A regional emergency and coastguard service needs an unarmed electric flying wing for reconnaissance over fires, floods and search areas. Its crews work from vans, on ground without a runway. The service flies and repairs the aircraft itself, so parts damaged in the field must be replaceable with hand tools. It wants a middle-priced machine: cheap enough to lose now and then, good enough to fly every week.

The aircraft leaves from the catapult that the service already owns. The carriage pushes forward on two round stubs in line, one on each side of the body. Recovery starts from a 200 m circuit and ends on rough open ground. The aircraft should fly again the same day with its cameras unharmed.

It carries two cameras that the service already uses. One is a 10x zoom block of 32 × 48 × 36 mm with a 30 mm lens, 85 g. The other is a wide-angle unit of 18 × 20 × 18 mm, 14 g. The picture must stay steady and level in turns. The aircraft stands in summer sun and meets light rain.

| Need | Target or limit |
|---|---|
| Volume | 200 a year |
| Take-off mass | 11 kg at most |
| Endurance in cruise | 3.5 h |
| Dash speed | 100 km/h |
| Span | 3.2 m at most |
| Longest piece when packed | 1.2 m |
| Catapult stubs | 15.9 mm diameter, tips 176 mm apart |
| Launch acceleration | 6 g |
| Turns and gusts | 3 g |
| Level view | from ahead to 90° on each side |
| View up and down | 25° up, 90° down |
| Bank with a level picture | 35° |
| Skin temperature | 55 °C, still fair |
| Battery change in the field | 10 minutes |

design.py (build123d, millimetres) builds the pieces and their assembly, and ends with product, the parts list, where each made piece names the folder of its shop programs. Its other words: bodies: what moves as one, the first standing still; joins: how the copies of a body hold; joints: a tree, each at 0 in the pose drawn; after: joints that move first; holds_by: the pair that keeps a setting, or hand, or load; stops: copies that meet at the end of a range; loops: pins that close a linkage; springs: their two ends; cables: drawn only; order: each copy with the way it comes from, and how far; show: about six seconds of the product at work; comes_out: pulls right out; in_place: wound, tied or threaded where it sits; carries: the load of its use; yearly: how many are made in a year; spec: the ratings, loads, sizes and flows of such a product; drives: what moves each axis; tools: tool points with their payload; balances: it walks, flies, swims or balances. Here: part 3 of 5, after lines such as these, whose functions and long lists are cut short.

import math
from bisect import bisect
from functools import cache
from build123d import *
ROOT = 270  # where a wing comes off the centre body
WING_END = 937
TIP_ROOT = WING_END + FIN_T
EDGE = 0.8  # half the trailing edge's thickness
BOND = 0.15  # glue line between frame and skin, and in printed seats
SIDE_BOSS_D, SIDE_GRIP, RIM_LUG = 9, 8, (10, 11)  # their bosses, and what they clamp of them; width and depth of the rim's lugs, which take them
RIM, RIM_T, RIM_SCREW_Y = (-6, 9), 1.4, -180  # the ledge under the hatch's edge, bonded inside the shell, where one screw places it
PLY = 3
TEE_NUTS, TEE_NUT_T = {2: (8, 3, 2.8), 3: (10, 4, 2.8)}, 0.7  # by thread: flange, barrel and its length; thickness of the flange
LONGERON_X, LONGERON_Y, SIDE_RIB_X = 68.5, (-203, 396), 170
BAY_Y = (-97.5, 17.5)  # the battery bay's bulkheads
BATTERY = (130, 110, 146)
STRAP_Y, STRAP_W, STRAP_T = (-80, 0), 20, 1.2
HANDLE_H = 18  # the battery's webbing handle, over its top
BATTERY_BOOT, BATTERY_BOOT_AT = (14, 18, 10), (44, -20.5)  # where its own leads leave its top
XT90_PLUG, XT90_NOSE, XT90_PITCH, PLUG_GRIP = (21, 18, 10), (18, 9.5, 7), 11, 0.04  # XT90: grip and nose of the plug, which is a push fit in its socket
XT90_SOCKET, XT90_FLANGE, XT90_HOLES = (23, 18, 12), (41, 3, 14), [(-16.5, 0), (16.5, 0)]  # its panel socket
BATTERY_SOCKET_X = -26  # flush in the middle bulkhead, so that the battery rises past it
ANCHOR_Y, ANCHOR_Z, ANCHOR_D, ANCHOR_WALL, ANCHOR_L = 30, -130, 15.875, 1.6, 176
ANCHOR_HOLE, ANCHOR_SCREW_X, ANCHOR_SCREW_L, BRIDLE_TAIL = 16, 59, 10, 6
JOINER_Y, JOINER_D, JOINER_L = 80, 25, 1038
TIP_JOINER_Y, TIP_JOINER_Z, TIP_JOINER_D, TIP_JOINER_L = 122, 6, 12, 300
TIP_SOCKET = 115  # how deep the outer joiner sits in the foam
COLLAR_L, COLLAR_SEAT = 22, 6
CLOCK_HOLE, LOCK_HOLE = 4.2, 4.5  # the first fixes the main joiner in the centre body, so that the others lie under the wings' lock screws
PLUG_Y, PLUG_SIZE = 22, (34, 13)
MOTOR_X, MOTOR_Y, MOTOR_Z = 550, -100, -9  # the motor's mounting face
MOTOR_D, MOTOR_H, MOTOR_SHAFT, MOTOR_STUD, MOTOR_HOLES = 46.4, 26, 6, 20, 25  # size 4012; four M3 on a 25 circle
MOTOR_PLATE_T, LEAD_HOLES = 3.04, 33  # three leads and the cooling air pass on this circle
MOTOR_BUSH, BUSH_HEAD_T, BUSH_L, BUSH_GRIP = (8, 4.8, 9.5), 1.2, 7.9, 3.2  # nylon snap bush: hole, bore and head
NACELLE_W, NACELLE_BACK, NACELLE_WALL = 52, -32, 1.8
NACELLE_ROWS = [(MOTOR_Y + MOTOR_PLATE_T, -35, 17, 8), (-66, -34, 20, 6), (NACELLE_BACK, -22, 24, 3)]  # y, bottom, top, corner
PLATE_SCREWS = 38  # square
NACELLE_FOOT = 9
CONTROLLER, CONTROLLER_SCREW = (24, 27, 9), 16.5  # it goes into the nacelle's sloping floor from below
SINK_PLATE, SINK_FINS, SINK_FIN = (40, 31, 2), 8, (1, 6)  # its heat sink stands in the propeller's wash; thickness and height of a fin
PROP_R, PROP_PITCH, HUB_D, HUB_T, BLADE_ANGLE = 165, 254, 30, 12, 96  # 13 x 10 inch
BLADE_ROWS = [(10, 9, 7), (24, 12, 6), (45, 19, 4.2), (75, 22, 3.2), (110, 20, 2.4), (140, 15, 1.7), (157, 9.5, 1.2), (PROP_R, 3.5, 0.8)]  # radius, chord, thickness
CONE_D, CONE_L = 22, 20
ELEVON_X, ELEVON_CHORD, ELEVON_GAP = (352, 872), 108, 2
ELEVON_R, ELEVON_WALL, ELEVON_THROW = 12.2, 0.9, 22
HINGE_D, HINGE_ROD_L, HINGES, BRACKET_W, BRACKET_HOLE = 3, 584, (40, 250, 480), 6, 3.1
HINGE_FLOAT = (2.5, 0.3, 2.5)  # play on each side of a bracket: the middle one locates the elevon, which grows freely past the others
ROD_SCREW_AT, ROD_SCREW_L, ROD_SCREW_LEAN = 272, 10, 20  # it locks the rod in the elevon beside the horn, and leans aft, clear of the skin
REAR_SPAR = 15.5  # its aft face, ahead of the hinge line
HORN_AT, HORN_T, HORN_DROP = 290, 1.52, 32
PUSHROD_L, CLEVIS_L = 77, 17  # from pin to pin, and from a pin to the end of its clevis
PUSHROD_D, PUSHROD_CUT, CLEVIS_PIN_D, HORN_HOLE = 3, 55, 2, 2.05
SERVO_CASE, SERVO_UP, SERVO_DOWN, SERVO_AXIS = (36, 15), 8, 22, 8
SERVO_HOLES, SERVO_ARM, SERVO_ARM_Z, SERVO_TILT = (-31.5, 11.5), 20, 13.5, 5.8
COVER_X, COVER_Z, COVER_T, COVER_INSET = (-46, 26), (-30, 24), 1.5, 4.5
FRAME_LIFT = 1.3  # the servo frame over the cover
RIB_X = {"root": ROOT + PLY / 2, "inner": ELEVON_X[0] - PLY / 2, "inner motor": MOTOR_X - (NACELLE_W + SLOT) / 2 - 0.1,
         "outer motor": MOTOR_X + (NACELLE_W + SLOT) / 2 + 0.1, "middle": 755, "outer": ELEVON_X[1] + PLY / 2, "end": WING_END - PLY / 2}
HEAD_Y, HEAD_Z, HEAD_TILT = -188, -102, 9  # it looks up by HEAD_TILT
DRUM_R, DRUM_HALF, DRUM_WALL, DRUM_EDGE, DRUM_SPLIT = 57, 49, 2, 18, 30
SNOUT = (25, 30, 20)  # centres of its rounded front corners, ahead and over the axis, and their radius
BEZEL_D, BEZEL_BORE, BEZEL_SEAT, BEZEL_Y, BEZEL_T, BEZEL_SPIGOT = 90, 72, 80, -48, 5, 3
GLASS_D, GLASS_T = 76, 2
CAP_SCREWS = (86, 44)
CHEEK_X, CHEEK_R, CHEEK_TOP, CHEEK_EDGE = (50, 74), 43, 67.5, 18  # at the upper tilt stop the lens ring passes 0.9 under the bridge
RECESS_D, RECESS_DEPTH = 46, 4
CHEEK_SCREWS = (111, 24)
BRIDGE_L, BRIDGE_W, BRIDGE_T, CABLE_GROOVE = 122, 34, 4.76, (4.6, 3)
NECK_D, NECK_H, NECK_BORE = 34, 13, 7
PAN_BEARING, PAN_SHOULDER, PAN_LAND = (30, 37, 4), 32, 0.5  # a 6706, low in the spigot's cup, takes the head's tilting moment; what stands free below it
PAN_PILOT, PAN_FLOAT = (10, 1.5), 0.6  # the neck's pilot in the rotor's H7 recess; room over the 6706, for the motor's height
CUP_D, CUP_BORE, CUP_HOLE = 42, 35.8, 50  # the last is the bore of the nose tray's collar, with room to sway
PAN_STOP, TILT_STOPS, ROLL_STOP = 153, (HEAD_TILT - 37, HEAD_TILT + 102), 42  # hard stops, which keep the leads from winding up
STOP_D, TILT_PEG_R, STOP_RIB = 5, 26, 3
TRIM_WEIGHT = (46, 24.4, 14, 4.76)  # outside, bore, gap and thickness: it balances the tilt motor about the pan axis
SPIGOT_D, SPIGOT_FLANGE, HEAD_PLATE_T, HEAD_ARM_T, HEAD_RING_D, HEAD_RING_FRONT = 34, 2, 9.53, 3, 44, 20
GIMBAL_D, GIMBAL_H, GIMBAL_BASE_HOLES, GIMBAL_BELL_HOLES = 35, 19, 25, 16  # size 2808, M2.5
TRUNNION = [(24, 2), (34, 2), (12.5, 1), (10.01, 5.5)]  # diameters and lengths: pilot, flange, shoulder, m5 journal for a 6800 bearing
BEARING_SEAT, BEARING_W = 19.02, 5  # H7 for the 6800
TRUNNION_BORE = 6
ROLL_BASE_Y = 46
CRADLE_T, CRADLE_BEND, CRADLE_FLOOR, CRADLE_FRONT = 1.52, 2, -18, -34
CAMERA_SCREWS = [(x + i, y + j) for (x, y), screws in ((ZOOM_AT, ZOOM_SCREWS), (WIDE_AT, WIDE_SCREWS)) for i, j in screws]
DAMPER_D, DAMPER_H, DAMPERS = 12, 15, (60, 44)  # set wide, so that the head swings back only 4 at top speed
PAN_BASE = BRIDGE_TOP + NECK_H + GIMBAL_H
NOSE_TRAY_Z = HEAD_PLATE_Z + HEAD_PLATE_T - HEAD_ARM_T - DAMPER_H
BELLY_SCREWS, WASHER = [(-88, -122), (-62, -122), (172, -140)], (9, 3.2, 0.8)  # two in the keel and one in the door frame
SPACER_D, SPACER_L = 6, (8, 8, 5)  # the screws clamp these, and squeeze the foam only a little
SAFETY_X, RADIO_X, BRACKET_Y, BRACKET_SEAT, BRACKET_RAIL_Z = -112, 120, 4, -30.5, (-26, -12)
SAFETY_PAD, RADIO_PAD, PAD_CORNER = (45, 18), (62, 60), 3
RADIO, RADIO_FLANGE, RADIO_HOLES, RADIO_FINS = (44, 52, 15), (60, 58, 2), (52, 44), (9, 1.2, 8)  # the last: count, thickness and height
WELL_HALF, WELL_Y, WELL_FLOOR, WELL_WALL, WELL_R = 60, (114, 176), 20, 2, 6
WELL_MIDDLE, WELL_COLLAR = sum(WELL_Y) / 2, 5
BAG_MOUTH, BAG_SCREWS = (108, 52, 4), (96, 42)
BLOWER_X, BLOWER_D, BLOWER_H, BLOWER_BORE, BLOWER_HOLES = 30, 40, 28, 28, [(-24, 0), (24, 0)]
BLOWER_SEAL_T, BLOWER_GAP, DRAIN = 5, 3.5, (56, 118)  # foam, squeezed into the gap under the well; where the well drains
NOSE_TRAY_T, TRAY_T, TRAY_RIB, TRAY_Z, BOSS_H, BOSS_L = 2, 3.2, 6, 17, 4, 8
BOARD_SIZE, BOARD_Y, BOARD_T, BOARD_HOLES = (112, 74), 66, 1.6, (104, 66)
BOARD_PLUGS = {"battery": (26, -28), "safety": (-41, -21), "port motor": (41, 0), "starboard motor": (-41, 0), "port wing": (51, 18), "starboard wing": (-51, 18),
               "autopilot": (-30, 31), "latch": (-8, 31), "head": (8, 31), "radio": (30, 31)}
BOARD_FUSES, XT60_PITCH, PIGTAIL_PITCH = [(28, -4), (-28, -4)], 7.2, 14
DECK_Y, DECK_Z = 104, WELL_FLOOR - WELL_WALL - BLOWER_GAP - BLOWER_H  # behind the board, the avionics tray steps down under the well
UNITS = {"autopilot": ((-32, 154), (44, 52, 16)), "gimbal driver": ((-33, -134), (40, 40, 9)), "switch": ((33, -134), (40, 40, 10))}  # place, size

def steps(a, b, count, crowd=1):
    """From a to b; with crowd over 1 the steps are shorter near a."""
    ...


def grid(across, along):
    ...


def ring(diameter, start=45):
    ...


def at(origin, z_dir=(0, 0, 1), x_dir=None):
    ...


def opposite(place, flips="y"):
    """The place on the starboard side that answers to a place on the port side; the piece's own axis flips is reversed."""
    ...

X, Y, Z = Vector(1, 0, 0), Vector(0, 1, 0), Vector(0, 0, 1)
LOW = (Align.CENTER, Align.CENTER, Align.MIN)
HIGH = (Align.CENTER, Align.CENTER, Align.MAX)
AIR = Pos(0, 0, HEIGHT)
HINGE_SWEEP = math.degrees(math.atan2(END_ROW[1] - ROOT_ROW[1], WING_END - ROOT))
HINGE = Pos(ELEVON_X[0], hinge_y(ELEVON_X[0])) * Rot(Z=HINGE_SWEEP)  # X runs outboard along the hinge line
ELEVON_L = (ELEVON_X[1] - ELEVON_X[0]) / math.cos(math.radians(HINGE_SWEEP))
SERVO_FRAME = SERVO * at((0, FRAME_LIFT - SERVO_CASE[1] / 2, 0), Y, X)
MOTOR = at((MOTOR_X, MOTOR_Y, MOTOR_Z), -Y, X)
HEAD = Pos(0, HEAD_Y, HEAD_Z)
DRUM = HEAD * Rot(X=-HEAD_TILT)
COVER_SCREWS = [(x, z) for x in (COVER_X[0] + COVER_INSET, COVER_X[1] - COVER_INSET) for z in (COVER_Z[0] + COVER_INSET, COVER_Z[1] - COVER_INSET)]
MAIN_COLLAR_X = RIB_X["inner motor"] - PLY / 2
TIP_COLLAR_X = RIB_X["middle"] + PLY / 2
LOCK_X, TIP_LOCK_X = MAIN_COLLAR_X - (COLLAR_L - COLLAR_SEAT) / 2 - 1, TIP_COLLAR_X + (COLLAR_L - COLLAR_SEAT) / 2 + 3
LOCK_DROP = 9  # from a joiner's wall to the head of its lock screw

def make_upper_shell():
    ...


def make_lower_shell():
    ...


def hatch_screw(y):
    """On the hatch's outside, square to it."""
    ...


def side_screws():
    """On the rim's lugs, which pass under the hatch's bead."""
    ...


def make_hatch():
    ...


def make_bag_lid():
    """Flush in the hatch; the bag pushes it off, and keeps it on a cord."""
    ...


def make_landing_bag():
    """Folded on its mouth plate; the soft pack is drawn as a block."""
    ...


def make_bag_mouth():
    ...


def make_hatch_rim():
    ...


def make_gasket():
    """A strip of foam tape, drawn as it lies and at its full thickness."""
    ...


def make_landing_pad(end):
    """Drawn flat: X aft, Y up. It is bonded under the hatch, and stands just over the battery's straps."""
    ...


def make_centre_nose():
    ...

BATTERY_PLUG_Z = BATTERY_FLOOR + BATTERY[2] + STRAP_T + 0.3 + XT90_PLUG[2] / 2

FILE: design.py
def make_controller():
    """The back of its heat sink lies on z = 0."""
    with BuildPart() as controller:
        with BuildSketch():
            RectangleRounded(*SINK_PLATE[:2], 3)
            with GridLocations(2 * CONTROLLER_SCREW, 0, 2, 1):
                Circle(1.2, mode=Mode.SUBTRACT)
        extrude(amount=SINK_PLATE[2])
        with BuildSketch(Plane.XY.offset(SINK_PLATE[2])):
            with GridLocations(CONTROLLER[0] / (SINK_FINS - 1), 0, SINK_FINS, 1):
                Rectangle(SINK_FIN[0], SINK_PLATE[1])
        extrude(amount=SINK_FIN[1])
        with BuildSketch():
            RectangleRounded(*CONTROLLER[:2], 1.5)
        extrude(amount=-CONTROLLER[2])
    return controller.part


def make_motor_plate():
    with BuildPart() as plate:
        with BuildSketch():
            RectangleRounded(NACELLE_W, NACELLE_W, NACELLE_ROWS[0][3])
            Circle(5, mode=Mode.SUBTRACT)
            with Locations(*ring(MOTOR_HOLES, 0), *grid(PLATE_SCREWS, PLATE_SCREWS)):
                Circle(1.7, mode=Mode.SUBTRACT)
            with Locations(*ring(LEAD_HOLES)):
                Circle(MOTOR_BUSH[0] / 2, mode=Mode.SUBTRACT)
        extrude(amount=-MOTOR_PLATE_T)
    return plate.part


def make_snap_bush(hole, bore_d, head_d):
    """Its head lies on z = 0; four barbed legs spring out behind the wall."""
    shank, bore, end = hole / 2 - 0.05, bore_d / 2, BUSH_HEAD_T - BUSH_L
    with BuildPart() as bush:
        with BuildSketch(Plane.XZ):
            Polygon((bore, BUSH_HEAD_T), (bore, -1), (shank - 0.7, -1), (shank - 0.7, end), (shank - 0.2, end), (shank + 0.4, -BUSH_GRIP), (shank, -BUSH_GRIP), (shank, 0), (head_d / 2, 0),
                    (head_d / 2, BUSH_HEAD_T), align=None)
        revolve(axis=Axis.Z)
        with Locations((0, 0, -1)):
            with PolarLocations(0, 2, angular_range=180):
                Box(head_d, 1.2, BUSH_L, align=HIGH, mode=Mode.SUBTRACT)
    return bush.part


def make_motor_base():
    with BuildPart() as base:
        with BuildSketch():
            Circle(20)
            with PolarLocations(19, 4, 45):
                Circle(7.5, mode=Mode.SUBTRACT)
            with Locations(*ring(MOTOR_HOLES, 0)):
                Circle(1.5, mode=Mode.SUBTRACT)
        extrude(amount=4)
        Cylinder(8.5, MOTOR_H - 3, align=LOW)
        Hole(7)  # for two bearings
    return base.part


def make_windings(outside, bore, bottom, top):
    with BuildPart() as windings:
        with BuildSketch(Plane.XY.offset(bottom)):
            Circle(outside / 2)
            Circle(bore / 2, mode=Mode.SUBTRACT)
            with PolarLocations(outside * 0.45, 12):
                Rectangle(outside * 0.25, outside * 0.04, mode=Mode.SUBTRACT)
        extrude(amount=top - bottom)
    return windings.part


def make_motor_bell():
    with BuildPart() as bell:
        with BuildSketch(Plane.XZ):
            Polygon((0, 0.5), (4, 0.5), (4, MOTOR_H - 2.5), (20.3, MOTOR_H - 2.5), (20.3, 4.5), (MOTOR_D / 2, 4.5), (MOTOR_D / 2, MOTOR_H - 2.5), (MOTOR_D / 2 - 1.5, MOTOR_H - 1),
                    (9, MOTOR_H - 1), (9, MOTOR_H), (MOTOR_SHAFT / 2, MOTOR_H), (MOTOR_SHAFT / 2, MOTOR_H + MOTOR_STUD), (0, MOTOR_H + MOTOR_STUD), align=None)
        revolve(axis=Axis.Z)
        with BuildSketch(Plane.XY.offset(MOTOR_H)):
            with PolarLocations(15, 6):
                RectangleRounded(8, 9, 2)
        extrude(amount=-3, mode=Mode.SUBTRACT)
    return bell.part


@cache
def make_propeller():
    """Both turn anticlockwise from ahead, so that their drag tightens the right-hand hub cones."""
    sections = []
    for radius, chord, thickness in BLADE_ROWS:
        twist = min(math.degrees(math.atan2(PROP_PITCH, 2 * math.pi * radius)), 42)
        sections.append(Wire([Edge.make_ellipse(chord / 2, thickness / 2, Plane((radius, 0, HUB_T / 2), Y.rotate(Axis.X, twist), X))]))
    blade = Solid.make_loft(sections)
    with BuildPart() as propeller:
        Cylinder(HUB_D / 2, HUB_T, rotation=(0, 0, 60), align=LOW)
        chamfer(propeller.edges().group_by(Axis.Z)[-1], 1.5)
        with PolarLocations(0, 3):
            add(blade)
        Hole(MOTOR_SHAFT / 2 + 0.05)
    return propeller.part


CONE_TIP, CONE_LAND, CONE_ARC = 6, 5, 24  # tip diameter, plain length, radius of the dome
CONE_THREAD, CONE_DRILL, CONE_BAR, CONE_BAR_D = 10, 12, 15.5, 3  # depths of the thread and its drill; place and size of the tommy bar's hole


def make_hub_cone():
    with BuildPart() as cone:
        with BuildSketch(Plane.XZ):
            with BuildLine():
                Polyline((CONE_TIP / 2, CONE_L), (0, CONE_L), (0, 0), (CONE_D / 2, 0), (CONE_D / 2, CONE_LAND))
                RadiusArc((CONE_D / 2, CONE_LAND), (CONE_TIP / 2, CONE_L), -CONE_ARC)
            make_face()
        revolve(axis=Axis.Z)
        Cylinder(MOTOR_SHAFT / 2, 2 * CONE_THREAD, mode=Mode.SUBTRACT)  # M6
        Cylinder(2.5, 2 * CONE_DRILL, mode=Mode.SUBTRACT)
        with Locations(at((0, 0, CONE_BAR), X)):
            Cylinder(CONE_BAR_D / 2, CONE_D, mode=Mode.SUBTRACT)
    return cone.part


# Elevons and their linkage; drawn about the hinge line

def elevon_section(wall=0):
    radius, tail = ELEVON_R - wall, ELEVON_CHORD * math.cos(math.radians(HINGE_SWEEP))
    slope = math.asin((ELEVON_R - EDGE) / tail)
    tail -= wall * 8
    shoulder, edge = (radius * math.sin(slope), radius * math.cos(slope)), radius / math.cos(slope) - tail * math.tan(slope)
    with BuildSketch(Plane.YZ) as section:
        with BuildLine():
            Polyline(shoulder, (tail, edge), (tail, -edge), (shoulder[0], -shoulder[1]))
            Spline([(radius * math.sin(a), radius * math.cos(a)) for a in steps(slope, -math.pi - slope, 12)])  # round about the hinge line
        make_face()
    return section.sketch


def elevon_form(wall=0):
    with BuildPart() as form:
        extrude(elevon_section(wall), amount=ELEVON_L + 30, both=True)
        for x, way in ((0, 1), (ELEVON_L, -1)):
            split(bisect_by=Plane((x + way * (ELEVON_GAP + 2 * wall), 0, 0), z_dir=X.rotate(Axis.Z, -HINGE_SWEEP) * way))
    return form.part


HORN_ROOT = (7, 34)  # the slot that holds the horn, behind the hinge line
ROD_SCREW = Pos(ROD_SCREW_AT) * Rot(X=180 + ROD_SCREW_LEAN) * Pos(Z=HINGE_D / 2 + ROD_SCREW_L)


@cache
def make_elevon(hand=1):
    if hand < 0:
        return mirror(make_elevon(), Plane.YZ)
    webs = [(s + way * (BRACKET_W / 2 + play + 1), 2) for s, play in zip(HINGES, HINGE_FLOAT) for way in (-1, 1)] + [(s, 1) for s in (110, 180, 355, 420)]
    with BuildPart() as room:
        add(elevon_form(ELEVON_WALL))
        for s, thickness in webs:
            with BuildSketch(Plane.YZ.offset(s)):
                Rectangle(240, 30)
                with Locations((22, 0), (42, 0)):
                    Circle(5, mode=Mode.SUBTRACT)  # the powder runs out through these
            extrude(amount=thickness / 2, both=True, mode=Mode.SUBTRACT)
        with Locations((HORN_AT, sum(HORN_ROOT) / 2, 0)):
            Box(5, HORN_ROOT[1] - HORN_ROOT[0] + 4, 30, mode=Mode.SUBTRACT)
        with Locations(ROD_SCREW * Pos(Z=2)):
            Cylinder(4, ROD_SCREW_L + 8, align=HIGH, mode=Mode.SUBTRACT)  # boss round the rod
    with BuildPart() as elevon:
        add(elevon_form())
        add(room.part, mode=Mode.SUBTRACT)
        for s, play in zip(HINGES, HINGE_FLOAT):
            with Locations((s, -ELEVON_R, 0)):
                Box(BRACKET_W + 2 * play, 14, 17, mode=Mode.SUBTRACT)
        with Locations(ROD_SCREW):
            Cylinder(2, 10, mode=Mode.SUBTRACT)  # M3 heat-set insert
            Cylinder(1.7, ROD_SCREW_L + 1, align=HIGH, mode=Mode.SUBTRACT)
        with Locations(*[at((s, -ELEVON_R, 0), Y) for s in (75, 145, 215, 320, 390, 450)]):
            Cylinder(2.5, 4, mode=Mode.SUBTRACT)  # for the powder, too
        with Locations(at((0, 0, 0), X)):
            Cylinder(HINGE_D / 2 + 0.15, 3 * ELEVON_L, mode=Mode.SUBTRACT)
        with Locations((HORN_AT, sum(HORN_ROOT) / 2, 4)):
            Box(HORN_T + 0.2, HORN_ROOT[1] - HORN_ROOT[0] + 0.2, 20, align=HIGH, mode=Mode.SUBTRACT)
    return elevon.part


def make_horn():
    """Drawn flat: X aft of the hinge line, Y up."""
    front, rear = HORN_ROOT
    with BuildPart() as horn:
        with BuildSketch():
            with BuildLine():
                Polyline((-2.5, 2.5 - HORN_DROP), (front, -17), (front, 4), (rear, 4), (rear, -9), (20, -12), (2.5, -2.5 - HORN_DROP))
                ThreePointArc((2.5, -2.5 - HORN_DROP), (-2.5, -2.5 - HORN_DROP), (-2.5, 2.5 - HORN_DROP))
            make_face()
            with Locations((0, -HORN_DROP)):
                Circle(HORN_HOLE / 2, mode=Mode.SUBTRACT)
            with Locations((15, -3), (26, -3)):
                Circle(2.5, mode=Mode.SUBTRACT)  # the glue keys in these
        extrude(amount=HORN_T / 2, both=True)
    return horn.part


def make_hinge_bracket():
    with BuildPart() as bracket:
        with BuildSketch(Plane.YZ):
            Circle(4.5)
            Rectangle(REAR_SPAR + PLY, BRACKET_W, align=(Align.MAX, Align.CENTER))
            Circle(BRACKET_HOLE / 2, mode=Mode.SUBTRACT)
        extrude(amount=BRACKET_W / 2, both=True)
        with Locations((0, 1 - REAR_SPAR, 0)):
            Box(22, 2, 18)
    return bracket.part


def make_hinge_rod():
    with BuildPart() as rod:
        Cylinder(HINGE_D / 2, HINGE_ROD_L, align=LOW)
    return rod.part


def make_servo_case():
    middle = SERVO_AXIS - SERVO_CASE[0] / 2
    with BuildPart() as case:
        with BuildSketch(Plane.XY.offset(-SERVO_DOWN)):
            with Locations((middle, 0)):
                RectangleRounded(*SERVO_CASE, 1)
        extrude(amount=SERVO_DOWN + SERVO_UP)
        with BuildSketch():
            with Locations((middle, 0)):
                RectangleRounded(SERVO_CASE[0] + 13, SERVO_CASE[1], 2)
            with Locations(*[(x, 0) for x in SERVO_HOLES]):
                Circle(1.2, mode=Mode.SUBTRACT)
        extrude(amount=2)
        with Locations((0, 0, SERVO_UP)):
            Cylinder(6, 1.5, align=LOW)
            Cylinder(3.05, 8, mode=Mode.SUBTRACT)
    return case.part


def make_servo_arm():
    """The output shaft with its arm, which points along X."""
    with BuildPart() as arm:
        with Locations((0, 0, SERVO_UP - 3.8)):
            Cylinder(3, 8, align=LOW)
        with Locations((0, 0, SERVO_UP + 2)):
            Cylinder(4.2, SERVO_ARM_Z + 0.8 - SERVO_UP - 2, align=LOW)
            Cylinder(2.4, 6, align=LOW)  # the arm's screw
        with BuildSketch(Plane.XY.offset(SERVO_ARM_Z)):
            SlotCenterPoint((SERVO_ARM / 2, 0), (SERVO_ARM, 0), 6)
            with Locations((SERVO_ARM, 0)):
                Circle(1.05, mode=Mode.SUBTRACT)
        extrude(amount=0.8, both=True)
    return arm.part


@cache
def make_servo_cover(hand=1):
    """Drawn about the servo, which it carries."""
    if hand < 0:
        return mirror(make_servo_cover(), Plane.XZ)
    floor = Plane((0, -SERVO_CASE[1] / 2, 0), X, -Y)
    with BuildPart() as cover:
        with BuildSketch(floor):
            with Locations((sum(COVER_X) / 2, sum(COVER_Z) / 2)):
                RectangleRounded(COVER_X[1] - COVER_X[0], COVER_Z[1] - COVER_Z[0], 4)
            with Locations((0, SERVO_ARM_Z)):
                RectangleRounded(32, 8, 3, mode=Mode.SUBTRACT)
        extrude(amount=COVER_T)
        with Locations(floor):
            with Locations(*COVER_SCREWS):
                Cylinder(3.5, FRAME_LIFT, align=HIGH)
                Cylinder(1.2, 10, mode=Mode.SUBTRACT)
        with Locations(*[(x, 0, 0) for x in SERVO_HOLES]):
            Box(6.4, SERVO_CASE[1], 8, align=HIGH)
            Hole(0.85, 8)
    return cover.part


def make_servo_frame():
    """Drawn flat, X aft and Y inboard; it is bonded to the outer motor rib and the rear spar."""
    plane = Plane(SERVO_FRAME)
    rib = lambda x: (RIB_X["outer motor"] + PLY / 2 - plane.from_local_coords((x, 0, PLY)).X) / plane.y_dir.X
    spar = Plane(HINGE * Pos(0, -REAR_SPAR - PLY))
    rear = -spar.to_local_coords(plane.origin).Y / math.cos(math.radians(SERVO_TILT))
    front, outboard = COVER_X[0] - 3, -COVER_Z[1] - 3
    with BuildPart() as frame:
        with BuildSketch():
            Polygon((front, outboard), (COVER_X[1] + 3, outboard), (rear, outboard + 16), (rear, rib(rear)), (front, rib(front)), align=None)
            with Locations((sum(SERVO_HOLES) / 2, 2.5)):
                RectangleRounded(52, 42, 2, mode=Mode.SUBTRACT)
            with Locations((rear - 17, 14)):
                RectangleRounded(18, 40, 6, mode=Mode.SUBTRACT)
            with Locations(*[(x, -z) for x, z in COVER_SCREWS]):
                Circle(TEE_NUTS[2][1] / 2, mode=Mode.SUBTRACT)
        extrude(amount=PLY)
    return frame.part


def make_clevis():
    """The pin lies along Z, the pushrod along X."""
    with BuildPart() as clevis:
        with BuildSketch():
            SlotCenterPoint((4.5, 0), (0, 0), 5)
            Circle(CLEVIS_PIN_D / 2 - 0.02, mode=Mode.SUBTRACT)
        extrude(amount=2.5, both=True)
        Box(17, 6, 1.9, mode=Mode.SUBTRACT)
        with Locations(at((9, 0, 0), X)):
            Cylinder(2.4, CLEVIS_L - 9, align=LOW)
            Cylinder(PUSHROD_D / 2, CLEVIS_L - 9, align=LOW, mode=Mode.SUBTRACT)
    return clevis.part

# Camera head, drawn about the point where its axes meet

def drum_form(wall=0):
    ahead, over, corner = SNOUT
    reach = math.hypot(ahead, over)
    touch = math.atan2(over, -ahead) - math.acos((DRUM_R - corner) / reach)  # where the crown leaves the round for the snout
    out = Vector(math.cos(touch), math.sin(touch))
    crown, brow, face = out * (DRUM_R - wall), Vector(-ahead, over) + out * (corner - wall), Vector(wall - ahead - corner, over)
    below = lambda p: Vector(p.X, -p.Y)
    with BuildPart() as form:
        with BuildSketch(Plane.YZ):
            with BuildLine():
                ThreePointArc(crown, (DRUM_R - wall, 0), below(crown))
                for a, b in ((crown, brow), (face, below(face)), (below(brow), below(crown))):
                    Line(a, b)
                RadiusArc(face, brow, corner - wall)
                RadiusArc(below(brow), below(face), corner - wall)
            make_face()
        extrude(amount=DRUM_HALF - wall, both=True)
        fillet(form.edges().filter_by(Plane.YZ), DRUM_EDGE - wall)
    return form.part


@cache
def drum_shell():
    lens = at((0, BEZEL_Y, 0), Y, X)
    with BuildPart() as shell:
        add(drum_form())
        with Locations(lens):
            Cylinder(BEZEL_D / 2, 26, align=LOW)
        add(drum_form(DRUM_WALL), mode=Mode.SUBTRACT)
        with Locations(lens):
            Cylinder(BEZEL_SEAT / 2 + BOND, 26, align=LOW, mode=Mode.SUBTRACT)
        with Locations(at((0, DRUM_SPLIT + 2, 0), -Y, X)):
            with Locations(*grid(*CAP_SCREWS)):
                Cylinder(4.6, 12, align=LOW)
    return shell.part


def make_drum():
    with BuildPart() as drum:
        add(drum_shell())
        split(bisect_by=Plane.XZ.offset(-DRUM_SPLIT))
        with Locations(at((0, DRUM_SPLIT, 0), Y, X)):
            with Locations(*grid(*CAP_SCREWS)):
                Hole(0.85, 8.5)
        with Locations(at((-DRUM_HALF, 0, 0), -X)):
            Hole(TRUNNION[0][0] / 2 + BOND, 4)  # the trunnion is bonded in line with the motor
        with Locations(at((DRUM_HALF, 0, 0), X, Y)):
            Hole(3.5, 4)
            with Locations(*ring(GIMBAL_BELL_HOLES)):
                Hole(1.45, 4)
        with Locations(Rot(X=HEAD_TILT - sum(TILT_STOPS) / 2) * at((DRUM_HALF - DRUM_WALL, 0, -TILT_PEG_R), X)):
            Cylinder(STOP_D / 2, 8, align=LOW)  # the tilt stop; it points straight down in the middle of the range
    return drum.part


def make_drum_cap():
    seat = at((0, ROLL_BASE_Y, 0), Y, X)
    with BuildPart() as boss:
        with Locations(seat):
            Cylinder(GIMBAL_D / 2, 20, align=LOW)
        with Locations((0, CRADLE_BACK - CRADLE_T - 1, (CRADLE_TOP + STOP_D / 2) / math.cos(math.radians(ROLL_STOP)))):
            Cylinder(STOP_D / 2, DRUM_R, rotation=(-90, 0, 0), align=LOW)  # the roll stop, which the cradle's top edge meets either way
            with Locations((0, DRUM_SPLIT - CRADLE_BACK + CRADLE_T + 2, 0)):
                Box(DRUM_WALL, DRUM_R, DRUM_R, align=(Align.CENTER, Align.MIN, Align.MIN))
        add(drum_form(1), mode=Mode.INTERSECT)
    with BuildPart() as cap:
        add(drum_shell())
        split(bisect_by=Plane.XZ.offset(-DRUM_SPLIT), keep=Keep.BOTTOM)
        add(boss.part)
        with Locations(seat):
            Cylinder(8, 6, align=LOW, mode=Mode.SUBTRACT)
            with Locations(*[(x, y, 22) for x, y in ring(GIMBAL_BASE_HOLES)]):
                CounterBoreHole(1.45, 2.6, 20, 24)
        with Locations(at((0, DRUM_SPLIT + 22, 0), Y, X)):
            with Locations(*grid(*CAP_SCREWS)):
                CounterBoreHole(1.2, 2.5, 20, 24)
    return cap.part


LEAD_IN = 0.5
GLASS_SEAT, BEZEL_EDGE, BEZEL_FLARE = GLASS_D + 0.2, 2, 3


def make_bezel():
    """Z points out of the lens from the drum's face."""
    with BuildPart() as bezel:
        with BuildSketch(Plane.XZ):
            Polygon((GLASS_SEAT / 2, -BEZEL_SPIGOT), (BEZEL_SEAT / 2 - LEAD_IN, -BEZEL_SPIGOT), (BEZEL_SEAT / 2, LEAD_IN - BEZEL_SPIGOT), (BEZEL_SEAT / 2, 0), (BEZEL_D / 2, 0),
                    (BEZEL_D / 2, BEZEL_T - BEZEL_EDGE), (BEZEL_D / 2 - BEZEL_EDGE, BEZEL_T), (BEZEL_BORE / 2 + BEZEL_FLARE, BEZEL_T), (BEZEL_BORE / 2, BEZEL_T - BEZEL_FLARE),
                    (BEZEL_BORE / 2, 0), (GLASS_SEAT / 2, 0), align=None)
        revolve(axis=Axis.Z)
    return bezel.part


def make_trunnion():
    with BuildPart() as trunnion:
        z = 0
        for diameter, length in TRUNNION:
            with Locations((0, 0, z)):
                Cylinder(diameter / 2, length, align=LOW)
            z += length
        ends = trunnion.edges().filter_by(GeomType.CIRCLE).group_by(Axis.Z)
        chamfer(ends[0] + ends[-1], LEAD_IN)
        Hole(TRUNNION_BORE / 2)
        chamfer([end.sort_by(SortBy.RADIUS)[0] for end in (trunnion.edges().filter_by(GeomType.CIRCLE).group_by(Axis.Z)[k] for k in (0, -1))], LEAD_IN)  # the leads turn on these edges
    return trunnion.part


def cheek_form(wall=0):
    with BuildPart() as form:
        with BuildSketch(Plane.YZ.offset(CHEEK_X[0])) as side:
            Circle(CHEEK_R - wall)
            Rectangle(2 * (CHEEK_R - wall), CHEEK_TOP - wall, align=(Align.CENTER, Align.MIN))
            fillet(side.vertices().group_by(Axis.Y)[-1], CHEEK_EDGE + 3 - wall)
        extrude(amount=CHEEK_X[1] - CHEEK_X[0] - wall)
        fillet(form.faces().sort_by(Axis.X)[-1].edges(), CHEEK_EDGE - wall)
    return form.part


BEARING_X = DRUM_HALF + TRUNNION[1][1] + TRUNNION[2][1]  # the inner face of the tilt bearing


def make_cheek(motor):
    """Drawn on the port side, where it carries the tilt motor; the other is turned about Z, and carries the bearing."""
    outside = at((CHEEK_X[1], 0, 0), X, Y)
    floor = CHEEK_X[1] - RECESS_DEPTH - DRUM_WALL
    reach = (TILT_STOPS[1] - TILT_STOPS[0]) / 2 + math.degrees(math.asin((STOP_D + STOP_RIB) / 2 / TILT_PEG_R))
    with BuildPart() as room:
        add(cheek_form(DRUM_WALL))
        if motor:
            with Locations(*[Rot(X=way * reach) * Pos(CHEEK_X[0] + 0.5, 0, STOP_D - TILT_PEG_R) for way in (1, -1)]):
                Box(CHEEK_R, STOP_RIB, CHEEK_R, align=(Align.MIN, Align.CENTER, Align.MAX), mode=Mode.SUBTRACT)  # the drum's peg stops on these ribs
    with BuildPart() as cheek:
        add(cheek_form())
        add(room.part, mode=Mode.SUBTRACT)
        with Locations(outside):
            Cylinder(RECESS_D / 2 + 1.5, RECESS_DEPTH + DRUM_WALL, align=HIGH)
            with Locations((0, 0, -RECESS_DEPTH)):
                Cone(RECESS_D / 2 - 3, RECESS_D / 2, RECESS_DEPTH, align=LOW, mode=Mode.SUBTRACT)
                Cone(7, 5.5, RECESS_DEPTH - 1, align=LOW)
            with Locations((-18 if motor else 18, 36)):
                Hole(5, 0.8)  # the small round plug over the recess
            if motor:
                with Locations(*ring(GIMBAL_BASE_HOLES)):
                    Hole(1.45, RECESS_DEPTH + DRUM_WALL)
        if not motor:
            with Locations(at((BEARING_X, 0, 0), X, Y)):
                Cylinder(12, floor - BEARING_X, align=LOW)
                Cylinder(BEARING_SEAT / 2, BEARING_W, align=LOW, mode=Mode.SUBTRACT)  # bored after printing
                Cylinder(8.4, floor - BEARING_X, align=LOW, mode=Mode.SUBTRACT)
                with Locations((0, 10, 6.5)):
                    Box(8, 10, floor - BEARING_X - 6.5, align=LOW, mode=Mode.SUBTRACT)  # cable way
        with Locations(*[(x, y, CHEEK_TOP) for x, y in grid(*CHEEK_SCREWS) if x > 0]):
            Cylinder(4.5, 8, align=HIGH)
            Hole(2, 8)  # M3 heat-set inserts
        with Locations((CHEEK_X[0], 0, CHEEK_TOP)):
            Box(18, 7, 8, mode=Mode.SUBTRACT)  # cable way
    return cheek.part


def make_trim_weight():
    """Drawn flat; the leads pass through its gap, which opens toward Y."""
    outside, bore, gap, thickness = TRIM_WEIGHT
    with BuildPart() as weight:
        with BuildSketch():
            Circle(outside / 2)
            Circle(bore / 2, mode=Mode.SUBTRACT)
            Rectangle(gap, outside, align=(Align.CENTER, Align.MIN), mode=Mode.SUBTRACT)
        extrude(amount=thickness)
    return weight.part


BRIDGE_CORNER, BRIDGE_BORE_DEPTH, BRIDGE_WAIST, GROOVE_L = 5, 2.6, 28, 117


def bridge_outline():
    half = [(BRIDGE_L / 2, -BRIDGE_W / 2 - 3), (BRIDGE_L / 2, BRIDGE_W / 2 + 3), (50, BRIDGE_W / 2 + 3), (38, BRIDGE_WAIST / 2)]
    half = [(38, -BRIDGE_WAIST / 2), (50, -BRIDGE_W / 2 - 3), *half]
    with BuildSketch() as outline:
        with BuildLine():
            FilletPolyline(*half, *[(-x, -y) for x, y in half], radius=BRIDGE_CORNER, close=True)
        make_face()
    return outline.sketch


def make_bridge():
    with BuildPart() as bridge:
        extrude(bridge_outline(), amount=BRIDGE_T)
        Hole(NECK_BORE / 2)
        with BuildSketch():
            SlotOverall(GROOVE_L, CABLE_GROOVE[0])
        extrude(amount=CABLE_GROOVE[1], mode=Mode.SUBTRACT)
        with Locations(at((0, 0, 0), -Z, X)):
            with Locations(*ring(GIMBAL_BELL_HOLES)):
                CounterBoreHole(1.45, 2.5, BRIDGE_BORE_DEPTH)
        with Locations(*[(x, y, BRIDGE_T) for x, y in grid(*CHEEK_SCREWS)]):
            CounterSinkHole(1.7, 3.36, counter_sink_angle=90)
    return bridge.part


JOURNAL_D, SHOULDER_L = PAN_BEARING[0] + 0.01, 1  # m5
JOURNAL_L = PAN_LAND + PAN_BEARING[2]
PILOT_D, PILOT_LEAD_IN = PAN_PILOT[0] - 0.01, 0.3  # g6, turned in one chucking with the journal
REBATE_D, REBATE_H, PAN_SCREW_D, PAN_SCREW_L = 25, 5, 3, 6
PAN_SCREW_Z = NECK_H - REBATE_H / 2  # over the neck's underside


def neck_lug():
    """What the rebate leaves of the neck's top; the stop screw's side meets either flank of the lug, which points along -Y."""
    with BuildSketch() as lug:
        Rectangle(NECK_D, NECK_D / 2 + 1, align=(Align.CENTER, Align.MAX))
        for way in (1, -1):
            with Locations(Rot(Z=way * PAN_STOP) * Pos(way * (NECK_D - PAN_SCREW_D) / 2)):
                Rectangle(NECK_D, 3 * NECK_D, mode=Mode.SUBTRACT)
        Circle(REBATE_D / 2)
        fillet(lug.vertices().filter_by(lambda v: math.hypot(v.X, v.Y) < REBATE_D / 2 + 0.1 and v.Y < -1), 2.5)  # left by the cutter
    return lug.sketch


def make_neck():
    with BuildPart() as neck:
        Cylinder(JOURNAL_D / 2, JOURNAL_L, align=LOW)
        chamfer(neck.edges().group_by(Axis.Z)[0], LEAD_IN)
        with Locations((0, 0, JOURNAL_L)):
            Cylinder(PAN_SHOULDER / 2, SHOULDER_L, align=LOW)
        with Locations((0, 0, NECK_H)):
            Cylinder(NECK_D / 2, NECK_H - JOURNAL_L - SHOULDER_L, align=HIGH)
        with BuildSketch(Plane.XY.offset(NECK_H)):
            Circle(NECK_D)
            add(neck_lug(), mode=Mode.SUBTRACT)
        extrude(amount=-REBATE_H, mode=Mode.SUBTRACT)
        with Locations((0, 0, NECK_H)):
            Cylinder(PILOT_D / 2, PAN_PILOT[1], align=LOW)
        chamfer(neck.edges().group_by(Axis.Z)[-1], PILOT_LEAD_IN)
        Hole(NECK_BORE / 2)
        with Locations(*ring(GIMBAL_BELL_HOLES)):
            Hole(1.45)
    return neck.part


SPIGOT_H, SPIGOT_PLAY, SPIGOT_BORE, SPIGOT_THREAD = SPIGOT_FLANGE + HEAD_PLATE_T, 0.06, 12, 8
SPIGOT_WEB, SPIGOT_BUSH = 3, (9.5, 6.4, 11.9)  # it holds the leads' snap bush: hole, bore and head
CUP_L, CUP_SEAT = GIMBAL_H + NECK_H - PAN_LAND, PAN_BEARING[1] + 0.02  # H7
CUP_SEAT_L = PAN_BEARING[2] + PAN_FLOAT
CUP_STOP = at((CUP_D / 2, 0, PAN_SCREW_Z - NECK_H - GIMBAL_H), X)
CUP_LEAD, CUP_SLOT = at((-CUP_D / 2, 0, -3.5), -X, -Z), 4  # the pan motor's own lead slides up to here, in a slot from the cup's mouth
SPIGOT_SCREW = SPIGOT_FLANGE + HEAD_PLATE_T / 2  # height of the cross screw that holds the head in its plate


def make_spigot():
    """The pan motor's base lies on z = 0, in the cup."""
    with BuildPart() as spigot:
        with Locations((0, 0, -CUP_L)):
            Cylinder(CUP_D / 2, CUP_L + SPIGOT_FLANGE, align=LOW)
        Cylinder((SPIGOT_D - SPIGOT_PLAY) / 2, SPIGOT_H, align=LOW)
        chamfer(spigot.edges().group_by(Axis.Z)[-1], LEAD_IN)
        with Locations(at((0, 0, -CUP_L), -Z)):
            CounterBoreHole(CUP_BORE / 2, CUP_SEAT / 2, CUP_SEAT_L, CUP_L)
            CounterSinkHole(CUP_SEAT / 2, CUP_SEAT / 2 + LEAD_IN, PAN_BEARING[2], 90)
        with Locations(at((0, 0, 0), -Z)):
            CounterBoreHole(SPIGOT_BUSH[0] / 2, SPIGOT_BORE / 2, SPIGOT_H - SPIGOT_WEB, SPIGOT_H)
        with Locations(*[(x, y, SPIGOT_H) for x, y in ring(GIMBAL_BASE_HOLES)]):
            CounterBoreHole(1.45, 2.5, HEAD_PLATE_T, SPIGOT_H)
        with Locations(at((0, SPIGOT_D / 2, SPIGOT_SCREW), Y)):
            Hole(1.5, SPIGOT_THREAD)  # M3
            Hole(1.25, SPIGOT_D / 2)
        with Locations(CUP_STOP):
            Hole(PAN_SCREW_D / 2, PAN_SCREW_L)  # M3
        with BuildSketch(CUP_LEAD):
            SlotCenterPoint((CUP_L / 2, 0), (0, 0), CUP_SLOT)
        extrude(amount=-6, mode=Mode.SUBTRACT)
    return spigot.part


HEAD_PLATE_HALF, HEAD_PLATE_CORNER = [(size + DAMPER_D) / 2 for size in DAMPERS], 6


def head_plate_outline():
    """Waisted between its four ears, to clear the forward camera and the cross screw."""
    (x, y), waist = HEAD_PLATE_HALF, HEAD_RING_D / 2
    side = [(waist - 11, -HEAD_RING_FRONT), (waist + 3, -y), (x, -y), (x, y), (waist + 3, y), (waist - 9, waist)]
    with BuildSketch() as outline:
        with BuildLine():
            Polyline(*side, *[(-i, j) for i, j in side[::-1]], close=True)
        make_face()
        fillet([v for v in outline.vertices() if abs(v.X) < waist], 8)
        fillet([v for v in outline.vertices() if abs(v.Y) > y - 0.1], HEAD_PLATE_CORNER)
    return outline.sketch


def make_head_plate():
    with BuildPart() as plate:
        extrude(head_plate_outline(), amount=HEAD_PLATE_T)
        with Locations(*[(hand * (HEAD_RING_D / 2 + 10), 0) for hand in (1, -1)]):
            Box(20, 2 * HEAD_RING_D, HEAD_PLATE_T - HEAD_ARM_T, align=LOW, mode=Mode.SUBTRACT)  # the dampers stand under these steps
        with Locations(at((0, 0, 0), -Z)):
            CounterSinkHole(SPIGOT_D / 2, SPIGOT_D / 2 + LEAD_IN, counter_sink_angle=90)
        with Locations(*grid(*DAMPERS)):
            Hole(1.7)
        with Locations(at((0, HEAD_RING_D / 2, HEAD_PLATE_T / 2), Y)):
            Hole(1.6, 8)
    return plate.part


CRADLE_BACK = ROLL_BASE_Y - GIMBAL_H
CRADLE_X, CRADLE_TOP = (-31, 23), 13


def make_cradle():
    inner, outer = (CRADLE_BACK - CRADLE_T, CRADLE_FLOOR), (CRADLE_BACK, CRADLE_FLOOR - CRADLE_T)
    with BuildPart() as cradle:
        with BuildSketch(Plane.YZ.offset(CRADLE_X[0])) as side:
            Polygon((CRADLE_FRONT, outer[1]), outer, (outer[0], CRADLE_TOP), (inner[0], CRADLE_TOP), inner, (CRADLE_FRONT, inner[1]), align=None)
            fillet(side.vertices().sort_by_distance(inner)[0], CRADLE_BEND)
            fillet(side.vertices().sort_by_distance(outer)[0], CRADLE_BEND + CRADLE_T)
        extrude(amount=CRADLE_X[1] - CRADLE_X[0])
        with Locations(at((0, CRADLE_BACK, 0), Y, X)):
            Hole(NECK_BORE / 2, 3)
            with Locations(*ring(GIMBAL_BELL_HOLES)):
                Hole(1.45, 3)
        with Locations(*[(x, y, CRADLE_FLOOR) for x, y in CAMERA_SCREWS]):
            Hole(1.2, 3)
    return cradle.part


def make_gimbal_base():
    """A gimbal motor's mounting face lies on z = 0."""
    with BuildPart() as base:
        Cylinder(GIMBAL_D / 2, 5, align=LOW)
        Cylinder(7.5, 14.5, align=LOW)
        Cylinder(9.5, 3, align=LOW, mode=Mode.SUBTRACT)  # for the encoder
        Hole(6)  # for two bearings
        with Locations(*ring(GIMBAL_BASE_HOLES)):
            Cylinder(1.25, 10, mode=Mode.SUBTRACT)
    return base.part


def make_gimbal_bell():
    with BuildPart() as bell:
        with BuildSketch(Plane.XZ):
            Polygon((3.2, 1), (4, 1), (4, 15), (15, 15), (15, 5.5), (GIMBAL_D / 2, 5.5), (GIMBAL_D / 2, GIMBAL_H - 0.3), (GIMBAL_D / 2 - 0.3, GIMBAL_H), (3.2, GIMBAL_H), align=None)
        revolve(axis=Axis.Z)
        with Locations(*[(x, y, GIMBAL_H) for x, y in ring(GIMBAL_BELL_HOLES)]):
            Hole(1.25, 4)
        with Locations((0, 0, GIMBAL_H)):
            Hole(PAN_PILOT[0] / 2, PAN_PILOT[1] + 0.5)  # centring recess
    return bell.part


def make_ring(outside, bore, width):
    """A plain ring or disc that stands on z = 0."""
    with BuildPart() as part:
        Cylinder(outside / 2, width, align=LOW)
        if bore:
            Hole(bore / 2)
    return part.part


def make_camera(size, lens, holes):
    """A closed camera unit that stands on z = 0 and looks along -Y. lens: diameter and length; holes: M2, in its underside."""
    with BuildPart() as camera:
        Box(*size, align=LOW)
        fillet(camera.edges().filter_by(Axis.Y), 1.5)
        with Locations(at((0, -size[1] / 2, size[2] / 2), -Y)):
            Cylinder(lens[0] / 2, lens[1], align=LOW)
            with Locations((0, 0, lens[1] - 2)):
                Cone(lens[0] * 0.3, lens[0] * 0.44, 2, align=LOW, mode=Mode.SUBTRACT)
        with Locations(*holes):
            Cylinder(1, 9, mode=Mode.SUBTRACT)
    return camera.part


# Bought units, closed, and the bare power board

def make_unit(size, holes, hole_d=2.4):
    """A cased unit with a plate under it, screwed down at its corners."""
    width, length, tall = size
    with BuildPart() as unit:
        Box(width, length, tall, align=LOW)
        fillet(unit.edges().filter_by(Axis.Z), 2.5)
        chamfer(unit.edges().group_by(Axis.Z)[-1], 1)
        with Locations(*[(x * 1.05, y * 1.05, 2) for x, y in grid(*holes)]):
            Box(9 + (width - holes[0]) / 2, 9 + (length - holes[1]) / 2, 2 * tall, align=LOW, mode=Mode.SUBTRACT)
        with Locations(*grid(*holes)):
            Hole(hole_d / 2)
        with Locations(*[(0, way * length / 2, tall / 2) for way in (1, -1)]):
            Box(18, 5, 4.2, mode=Mode.SUBTRACT)  # keyed sockets
    return unit.part


def make_cased(name):
    size = UNITS[name][1]
    return make_unit(size, (size[0] - 6, size[1] - 6))


def make_radio():
    """The back of its flange lies on z = 0, and its fins point along Z."""
    count, thickness, tall = RADIO_FINS
    with BuildPart() as radio:
        with BuildSketch():
            RectangleRounded(*RADIO_FLANGE[:2], PAD_CORNER)
            with Locations(*grid(*RADIO_HOLES)):
                Circle(1.2, mode=Mode.SUBTRACT)
        extrude(amount=RADIO_FLANGE[2])
        with BuildSketch(Plane.XY.offset(RADIO_FLANGE[2])):
            with GridLocations((RADIO[0] - 4) / (count - 1), 0, count, 1):
                Rectangle(thickness, RADIO[1])
        extrude(amount=tall)
        with BuildSketch():
            RectangleRounded(*RADIO[:2], 2.5)
        extrude(amount=-RADIO[2])
        with Locations(*[(-RADIO[0] / 4, way * RADIO[1] / 3, -RADIO[2]) for way in (1, -1)]):
            Box(18, 4.2, 5, mode=Mode.SUBTRACT)  # keyed sockets
    return radio.part


def make_blower():
    """It stands on z = 0, draws from below and blows upward."""
    with BuildPart() as blower:
        with BuildSketch():
            SlotCenterPoint((0, 0), BLOWER_HOLES[0], 7)
            with Locations(*BLOWER_HOLES):
                Circle(1.2, mode=Mode.SUBTRACT)
        extrude(amount=2)
        Cylinder(BLOWER_D / 2, BLOWER_H, align=LOW)
        with BuildSketch():
            Circle(BLOWER_BORE / 2)
            Circle(BLOWER_BORE / 4, mode=Mode.SUBTRACT)
            with PolarLocations(0, 2, angular_range=180):
                Rectangle(BLOWER_D, 1.5, mode=Mode.SUBTRACT)
        extrude(amount=BLOWER_H, mode=Mode.SUBTRACT)
    return blower.part


def make_blower_seal():
    return make_ring(BLOWER_D, BLOWER_BORE, BLOWER_SEAL_T)


def make_block(size, radius):
    with BuildPart() as block:
        Box(*size, align=LOW)
        fillet(block.edges(), radius)
    return block.part


def make_power_board():
    with BuildPart() as board:
        with BuildSketch():
            RectangleRounded(*BOARD_SIZE, 3)
            with Locations(*grid(*BOARD_HOLES)):
                Circle(1.6, mode=Mode.SUBTRACT)
            with Locations(*BOARD_FUSES):
                Circle(1.2, mode=Mode.SUBTRACT)  # for the fuse holders' pegs
            with Locations(BOARD_PLUGS["battery"]):
                with GridLocations(PIGTAIL_PITCH, 0, 2, 1):
                    Circle(2.2, mode=Mode.SUBTRACT)  # the battery socket's leads are soldered through these
        extrude(amount=BOARD_T)
    return board.part


def make_strap():
    with BuildPart() as strap:
        with BuildSketch():
            RectangleRounded(BATTERY[0] + 2 * STRAP_T, BATTERY[2] + PLY + 2 * STRAP_T, STRAP_T)
            Rectangle(BATTERY[0], BATTERY[2] + PLY, mode=Mode.SUBTRACT)
        extrude(amount=STRAP_W / 2, both=True)
    return strap.part


def make_battery():
    x, y = BATTERY_BOOT_AT
    with BuildPart() as battery:
        add(make_block(BATTERY, 4))
        with Locations((x, y - sum(BAY_Y) / 2, BATTERY[2])):
            Box(*BATTERY_BOOT, align=LOW)  # it grips the leads
        chamfer(battery.edges().group_by(Axis.Z)[-1], 1.5)
    return battery.part


def make_xt90_plug():
    """It meets its socket at z = 0, and pulls out along Z."""
    (width, length, tall), (nose_width, nose_length, nose_tall) = XT90_PLUG, XT90_NOSE
    with BuildPart() as plug:
        Box(width, tall, length, align=LOW)
        chamfer(plug.edges().filter_by(Axis.Z).group_by(Axis.X)[0], 1.4)
        Box(nose_width + PLUG_GRIP, nose_tall + PLUG_GRIP, nose_length, align=HIGH)
    return plug.part


def make_xt90_socket(flange_z, hole_d):
    """Its mouth lies on z = 0."""
    (width, length, tall), (flange_width, flange_t, flange_tall) = XT90_SOCKET, XT90_FLANGE
    with BuildPart() as socket:
        Box(width, tall, length, align=HIGH)
        with BuildSketch(Plane.XY.offset(-flange_z)):
            RectangleRounded(flange_width, flange_tall, 3)
            with Locations(*XT90_HOLES):
                Circle(hole_d / 2, mode=Mode.SUBTRACT)
        extrude(amount=-flange_t)
        Box(*XT90_NOSE[::2], XT90_NOSE[1] + 0.5, align=HIGH, mode=Mode.SUBTRACT)
    return socket.part


def make_battery_handle():
    """The top of a webbing loop that is bonded round the cells under their wrap: X along the span, Y up."""
    with BuildPart() as handle:
        with BuildSketch():
            Rectangle(BATTERY[0] - 8, STRAP_T, align=(Align.CENTER, Align.MIN))
            for inset, mode in ((0, Mode.ADD), (STRAP_T, Mode.SUBTRACT)):
                Ellipse(BATTERY[0] / 2 - 12 - inset, HANDLE_H - inset, mode=mode)
            split(bisect_by=Plane.XZ, keep=Keep.BOTTOM)
        extrude(amount=STRAP_W / 2, both=True)
    return handle.part


def make_bridle():
    """The eye of the bridle, round the anchor tube: X aft, Y up."""
    with BuildPart() as bridle:
        with BuildSketch():
            Circle(ANCHOR_D / 2 + STRAP_T)
            Rectangle(STRAP_T, ANCHOR_D / 2 + BRIDLE_TAIL, align=(Align.CENTER, Align.MAX))
            Circle(ANCHOR_D / 2, mode=Mode.SUBTRACT)
        extrude(amount=STRAP_W / 2, both=True)
    return bridle.part


def make_wing_connector(plug):
    """Its flange lies on a rib's inner face at z = 0; Z points across the wing joint."""
    with BuildPart() as connector:
        with BuildSketch():
            RectangleRounded(*PLUG_SIZE, 2)
        extrude(amount=PLY)
        Box(PLUG_SIZE[0] + 12, PLUG_SIZE[1] + 5, 2, align=HIGH)
        Box(PLUG_SIZE[0] - 2, PLUG_SIZE[1] - 2, 10, align=HIGH)
        with BuildSketch(Plane.XY.offset(PLY)):
            Trapezoid(PLUG_SIZE[0] - 6 + 0.3 * (not plug), PLUG_SIZE[1] - 5 + 0.3 * (not plug), 80)
        extrude(amount=6 if plug else -6.5, mode=Mode.ADD if plug else Mode.SUBTRACT)
    return connector.part


def make_damper():
    with BuildPart() as damper:
        with BuildSketch(Plane.XZ):
            with BuildLine():
                Polyline((DAMPER_D / 2, DAMPER_H - 2), (DAMPER_D / 2, DAMPER_H), (0, DAMPER_H), (0, 0), (DAMPER_D / 2, 0), (DAMPER_D / 2, 2))
                ThreePointArc((DAMPER_D / 2, 2), (DAMPER_D / 2 - 1.5, DAMPER_H / 2), (DAMPER_D / 2, DAMPER_H - 2))
            make_face()
        revolve(axis=Axis.Z)
        with Locations((0, 0, 0), (0, 0, DAMPER_H)):
            Cylinder(1.5, 10, mode=Mode.SUBTRACT)
    return damper.part


# Standard parts

HEADS = {"ISO4762": {2: (3.8, 2, 1.5), 2.5: (4.5, 2.5, 2), 3: (5.5, 3, 2.5), 4: (7, 4, 3)}, "ISO7380": {3: (5.7, 1.65, 2)}, "ISO10642": {3: (6.72, 1.86, 2)},
         "TAPPING": {2.2: (4.2, 1.8, 1.2), 2.9: (5.5, 2.4, 1.6)}}  # diameter, height, key
NUTS = {3: (5.5, 2.4)}


@cache
def make_screw(kind, d, length):
    across, tall, key = HEADS[kind][d]
    tip = [(0.1 * d, -length), (d / 2, 0.8 * d - length)] if kind == "TAPPING" else [(0.38 * d, -length), (d / 2, 0.12 * d - length)]
    head = {"ISO4762": [(d / 2, 0), (across / 2, 0), (across / 2, 0.9 * tall), (0.45 * across, tall), (0, tall)],
            "ISO10642": [(d / 2, -tall), (across / 2, 0), (0, 0)]}.get(kind, [(d / 2, 0), (across / 2, 0), (across / 2, 0.3 * tall), (0.42 * across, 0.7 * tall), (0.27 * across, tall), (0, tall)])
    with BuildPart() as screw:
        with BuildSketch(Plane.XZ):
            Polygon((0, -length), *tip, *head, align=None)
        revolve(axis=Axis.Z)
        with BuildSketch(Plane.XY.offset(head[-1][1])):
            RegularPolygon(key / 2, 6, major_radius=False)
        extrude(amount=-0.55 * tall, mode=Mode.SUBTRACT)
    return screw.part


@cache
def make_nut(d):
    with BuildPart() as nut:
        with BuildSketch():
            RegularPolygon(NUTS[d][0] / 2, 6, major_radius=False)
            Circle(d / 2, mode=Mode.SUBTRACT)
        extrude(amount=NUTS[d][1])
    return nut.part


@cache
def make_tee_nut(d):
    """Its flange lies on the wood at z = 0, and its barrel fills the hole."""
    flange, barrel, length = TEE_NUTS[d]
    with BuildPart() as nut:  # the four prongs, which are pressed into the wood and keep it from turning, are left out
        Cylinder(flange / 2, TEE_NUT_T, align=LOW)
        Cylinder(barrel / 2, length, align=HIGH)
        Hole(d / 2)
    return nut.part


def make_set_screw(d, length):
    with BuildPart() as screw:
        Cylinder(d / 2, length, align=HIGH)
        chamfer(screw.edges().group_by(Axis.Z)[0], 0.12 * d)
        with BuildSketch():
            RegularPolygon(d / 4, 6, major_radius=False)
        extrude(amount=-0.6 * d, mode=Mode.SUBTRACT)
    return screw.part


def make_threaded_rod(d, length):
    with BuildPart() as rod:
        Cylinder(d / 2, length, align=HIGH)
    return rod.part


def make_insert(d, length):
    with BuildPart() as insert:
        Cylinder(d / 2 + 0.5, length, align=HIGH)
        Hole(d / 2)
    return insert.part


# Places

def lengthwise(x):
    return Plane.YZ.offset(x).location


def crosswise(y):
    return Plane.XZ.offset(-y).location


def spread(place, points, z=0):
    return [place * Pos(x, y, z) for x, y in points]


def pair(*places, flips="y"):
    """The port copies, then the starboard ones."""
    return [AIR * place for place in (*places, *[opposite(place, flips) for place in places])]


FLIP = Rot(X=180)
MOTORS = [AIR * MOTOR, AIR * Pos(-2 * MOTOR_X) * MOTOR]
PUSHROD = HINGE * at((HORN_AT, -PUSHROD_L, -HORN_DROP), X, Y)
CLEVISES = [PUSHROD, PUSHROD * Pos(PUSHROD_L) * Rot(Z=180)]
NACELLE_SEAT = at((MOTOR_X, NACELLE_BACK - NACELLE_FOOT, 0), -Y, X)
COVER_NUTS = spread(SERVO_FRAME, [(x, -z) for x, z in COVER_SCREWS], PLY)
LOCKS = [at((LOCK_X, JOINER_Y, -JOINER_D / 2 - LOCK_DROP), -Z), at((TIP_LOCK_X, TIP_JOINER_Y, TIP_JOINER_Z - TIP_JOINER_D / 2 - LOCK_DROP), -Z)]
CLOCK = at((0, JOINER_Y - JOINER_D / 2 - LOCK_DROP, 0), -Y)
JOINER_HOLES = [(JOINER_L / 2, -X, CLOCK_HOLE), *[(JOINER_L / 2 + hand * LOCK_X, -Y, LOCK_HOLE) for hand in (1, -1)]]
WING_SLEEVE_L, TIP_SLEEVE_L = MAIN_COLLAR_X - COLLAR_L + COLLAR_SEAT - ROOT, WING_END - TIP_COLLAR_X - COLLAR_L + COLLAR_SEAT
TIP_JOINER_X = TIP_ROOT + TIP_SOCKET - TIP_JOINER_L
PAN = AIR * at((0, HEAD_Y, PAN_BASE), -Z, X)
TILT, TILT_BELL = (AIR * place * at((DRUM_HALF + GIMBAL_H, 0, 0), -X, Y) for place in (HEAD, DRUM))
ROLL = AIR * DRUM * at((0, ROLL_BASE_Y, 0), -Y, X)
GIMBALS = [PAN, TILT, ROLL]
LENS = AIR * DRUM * at((0, BEZEL_Y, 0), -Y, X)
CRADLE = AIR * DRUM * Pos(Z=CRADLE_FLOOR)
HEAD_MOUNT = AIR * Pos(0, HEAD_Y)
BELLY_WASHERS = [at((LONGERON_X + PLY / 2 + length, y, z), X) for (y, z), length in zip(BELLY_SCREWS, SPACER_L)]
BATTERY_SOCKET = at((BATTERY_SOCKET_X, BAY_Y[1] - PLY / 2, BATTERY_PLUG_Z), -Y, X)
SAFETY, RADIO_SEAT = (at((x, BRACKET_Y, z), -Z, X) for x, z in ((SAFETY_X, BRACKET_SEAT - XT90_FLANGE[1]), (RADIO_X, BRACKET_SEAT)))
BLOWER, WELL = Pos(BLOWER_X, WELL_MIDDLE, DECK_Z), Pos(0, WELL_MIDDLE, WELL_FLOOR)
UNIT_Z = {"autopilot": DECK_Z + BOSS_H, "gimbal driver": NOSE_TRAY_Z + BOSS_H, "switch": NOSE_TRAY_Z + BOSS_H}

if __name__ == "__main__":
    assembly = Compound(children=[
        AIR * make_upper_shell(),  # Upper shell-1
        AIR * make_lower_shell(),  # Lower shell-1
        AIR * make_hatch(),  # Hatch-1
        AIR * make_hatch_rim(),  # Hatch rim-1
        AIR * hatch_screw(RIM_SCREW_Y) * make_screw("TAPPING", 2.2, 6.5),  # Rim screw-1
        AIR * make_gasket(),  # Hatch gasket-1
        *[AIR * Pos(place) * make_insert(3, 4) for place in side_screws()],  # Rim insert
        *[AIR * Pos(x, y, z + SIDE_GRIP) * make_screw("ISO7380", 3, 12) for x, y, z in side_screws()],  # Side screw
        AIR * make_bag_lid(),  # Bag lid-1
        AIR * make_landing_bag(),  # Landing bag-1
        AIR * WELL * make_bag_mouth(),  # Bag mouth-1
        *[p * FLIP * make_screw("ISO7380", 3, 6) for p in spread(AIR * WELL, grid(*BAG_SCREWS), -WELL_WALL)],  # Bag screw
        AIR * BLOWER * make_blower(),  # Blower-1
        AIR * BLOWER * Pos(Z=BLOWER_H) * make_blower_seal(),  # Blower seal-1
        *[p * make_screw("TAPPING", 2.2, 6.5) for p in spread(AIR * BLOWER, BLOWER_HOLES, 2)],  # Blower screw
        AIR * lengthwise(0) * make_landing_pad(0),  # Front landing pad-1
        AIR * lengthwise(0) * make_landing_pad(1),  # Rear landing pad-1
        AIR * make_centre_nose(),  # Centre nose strip-1
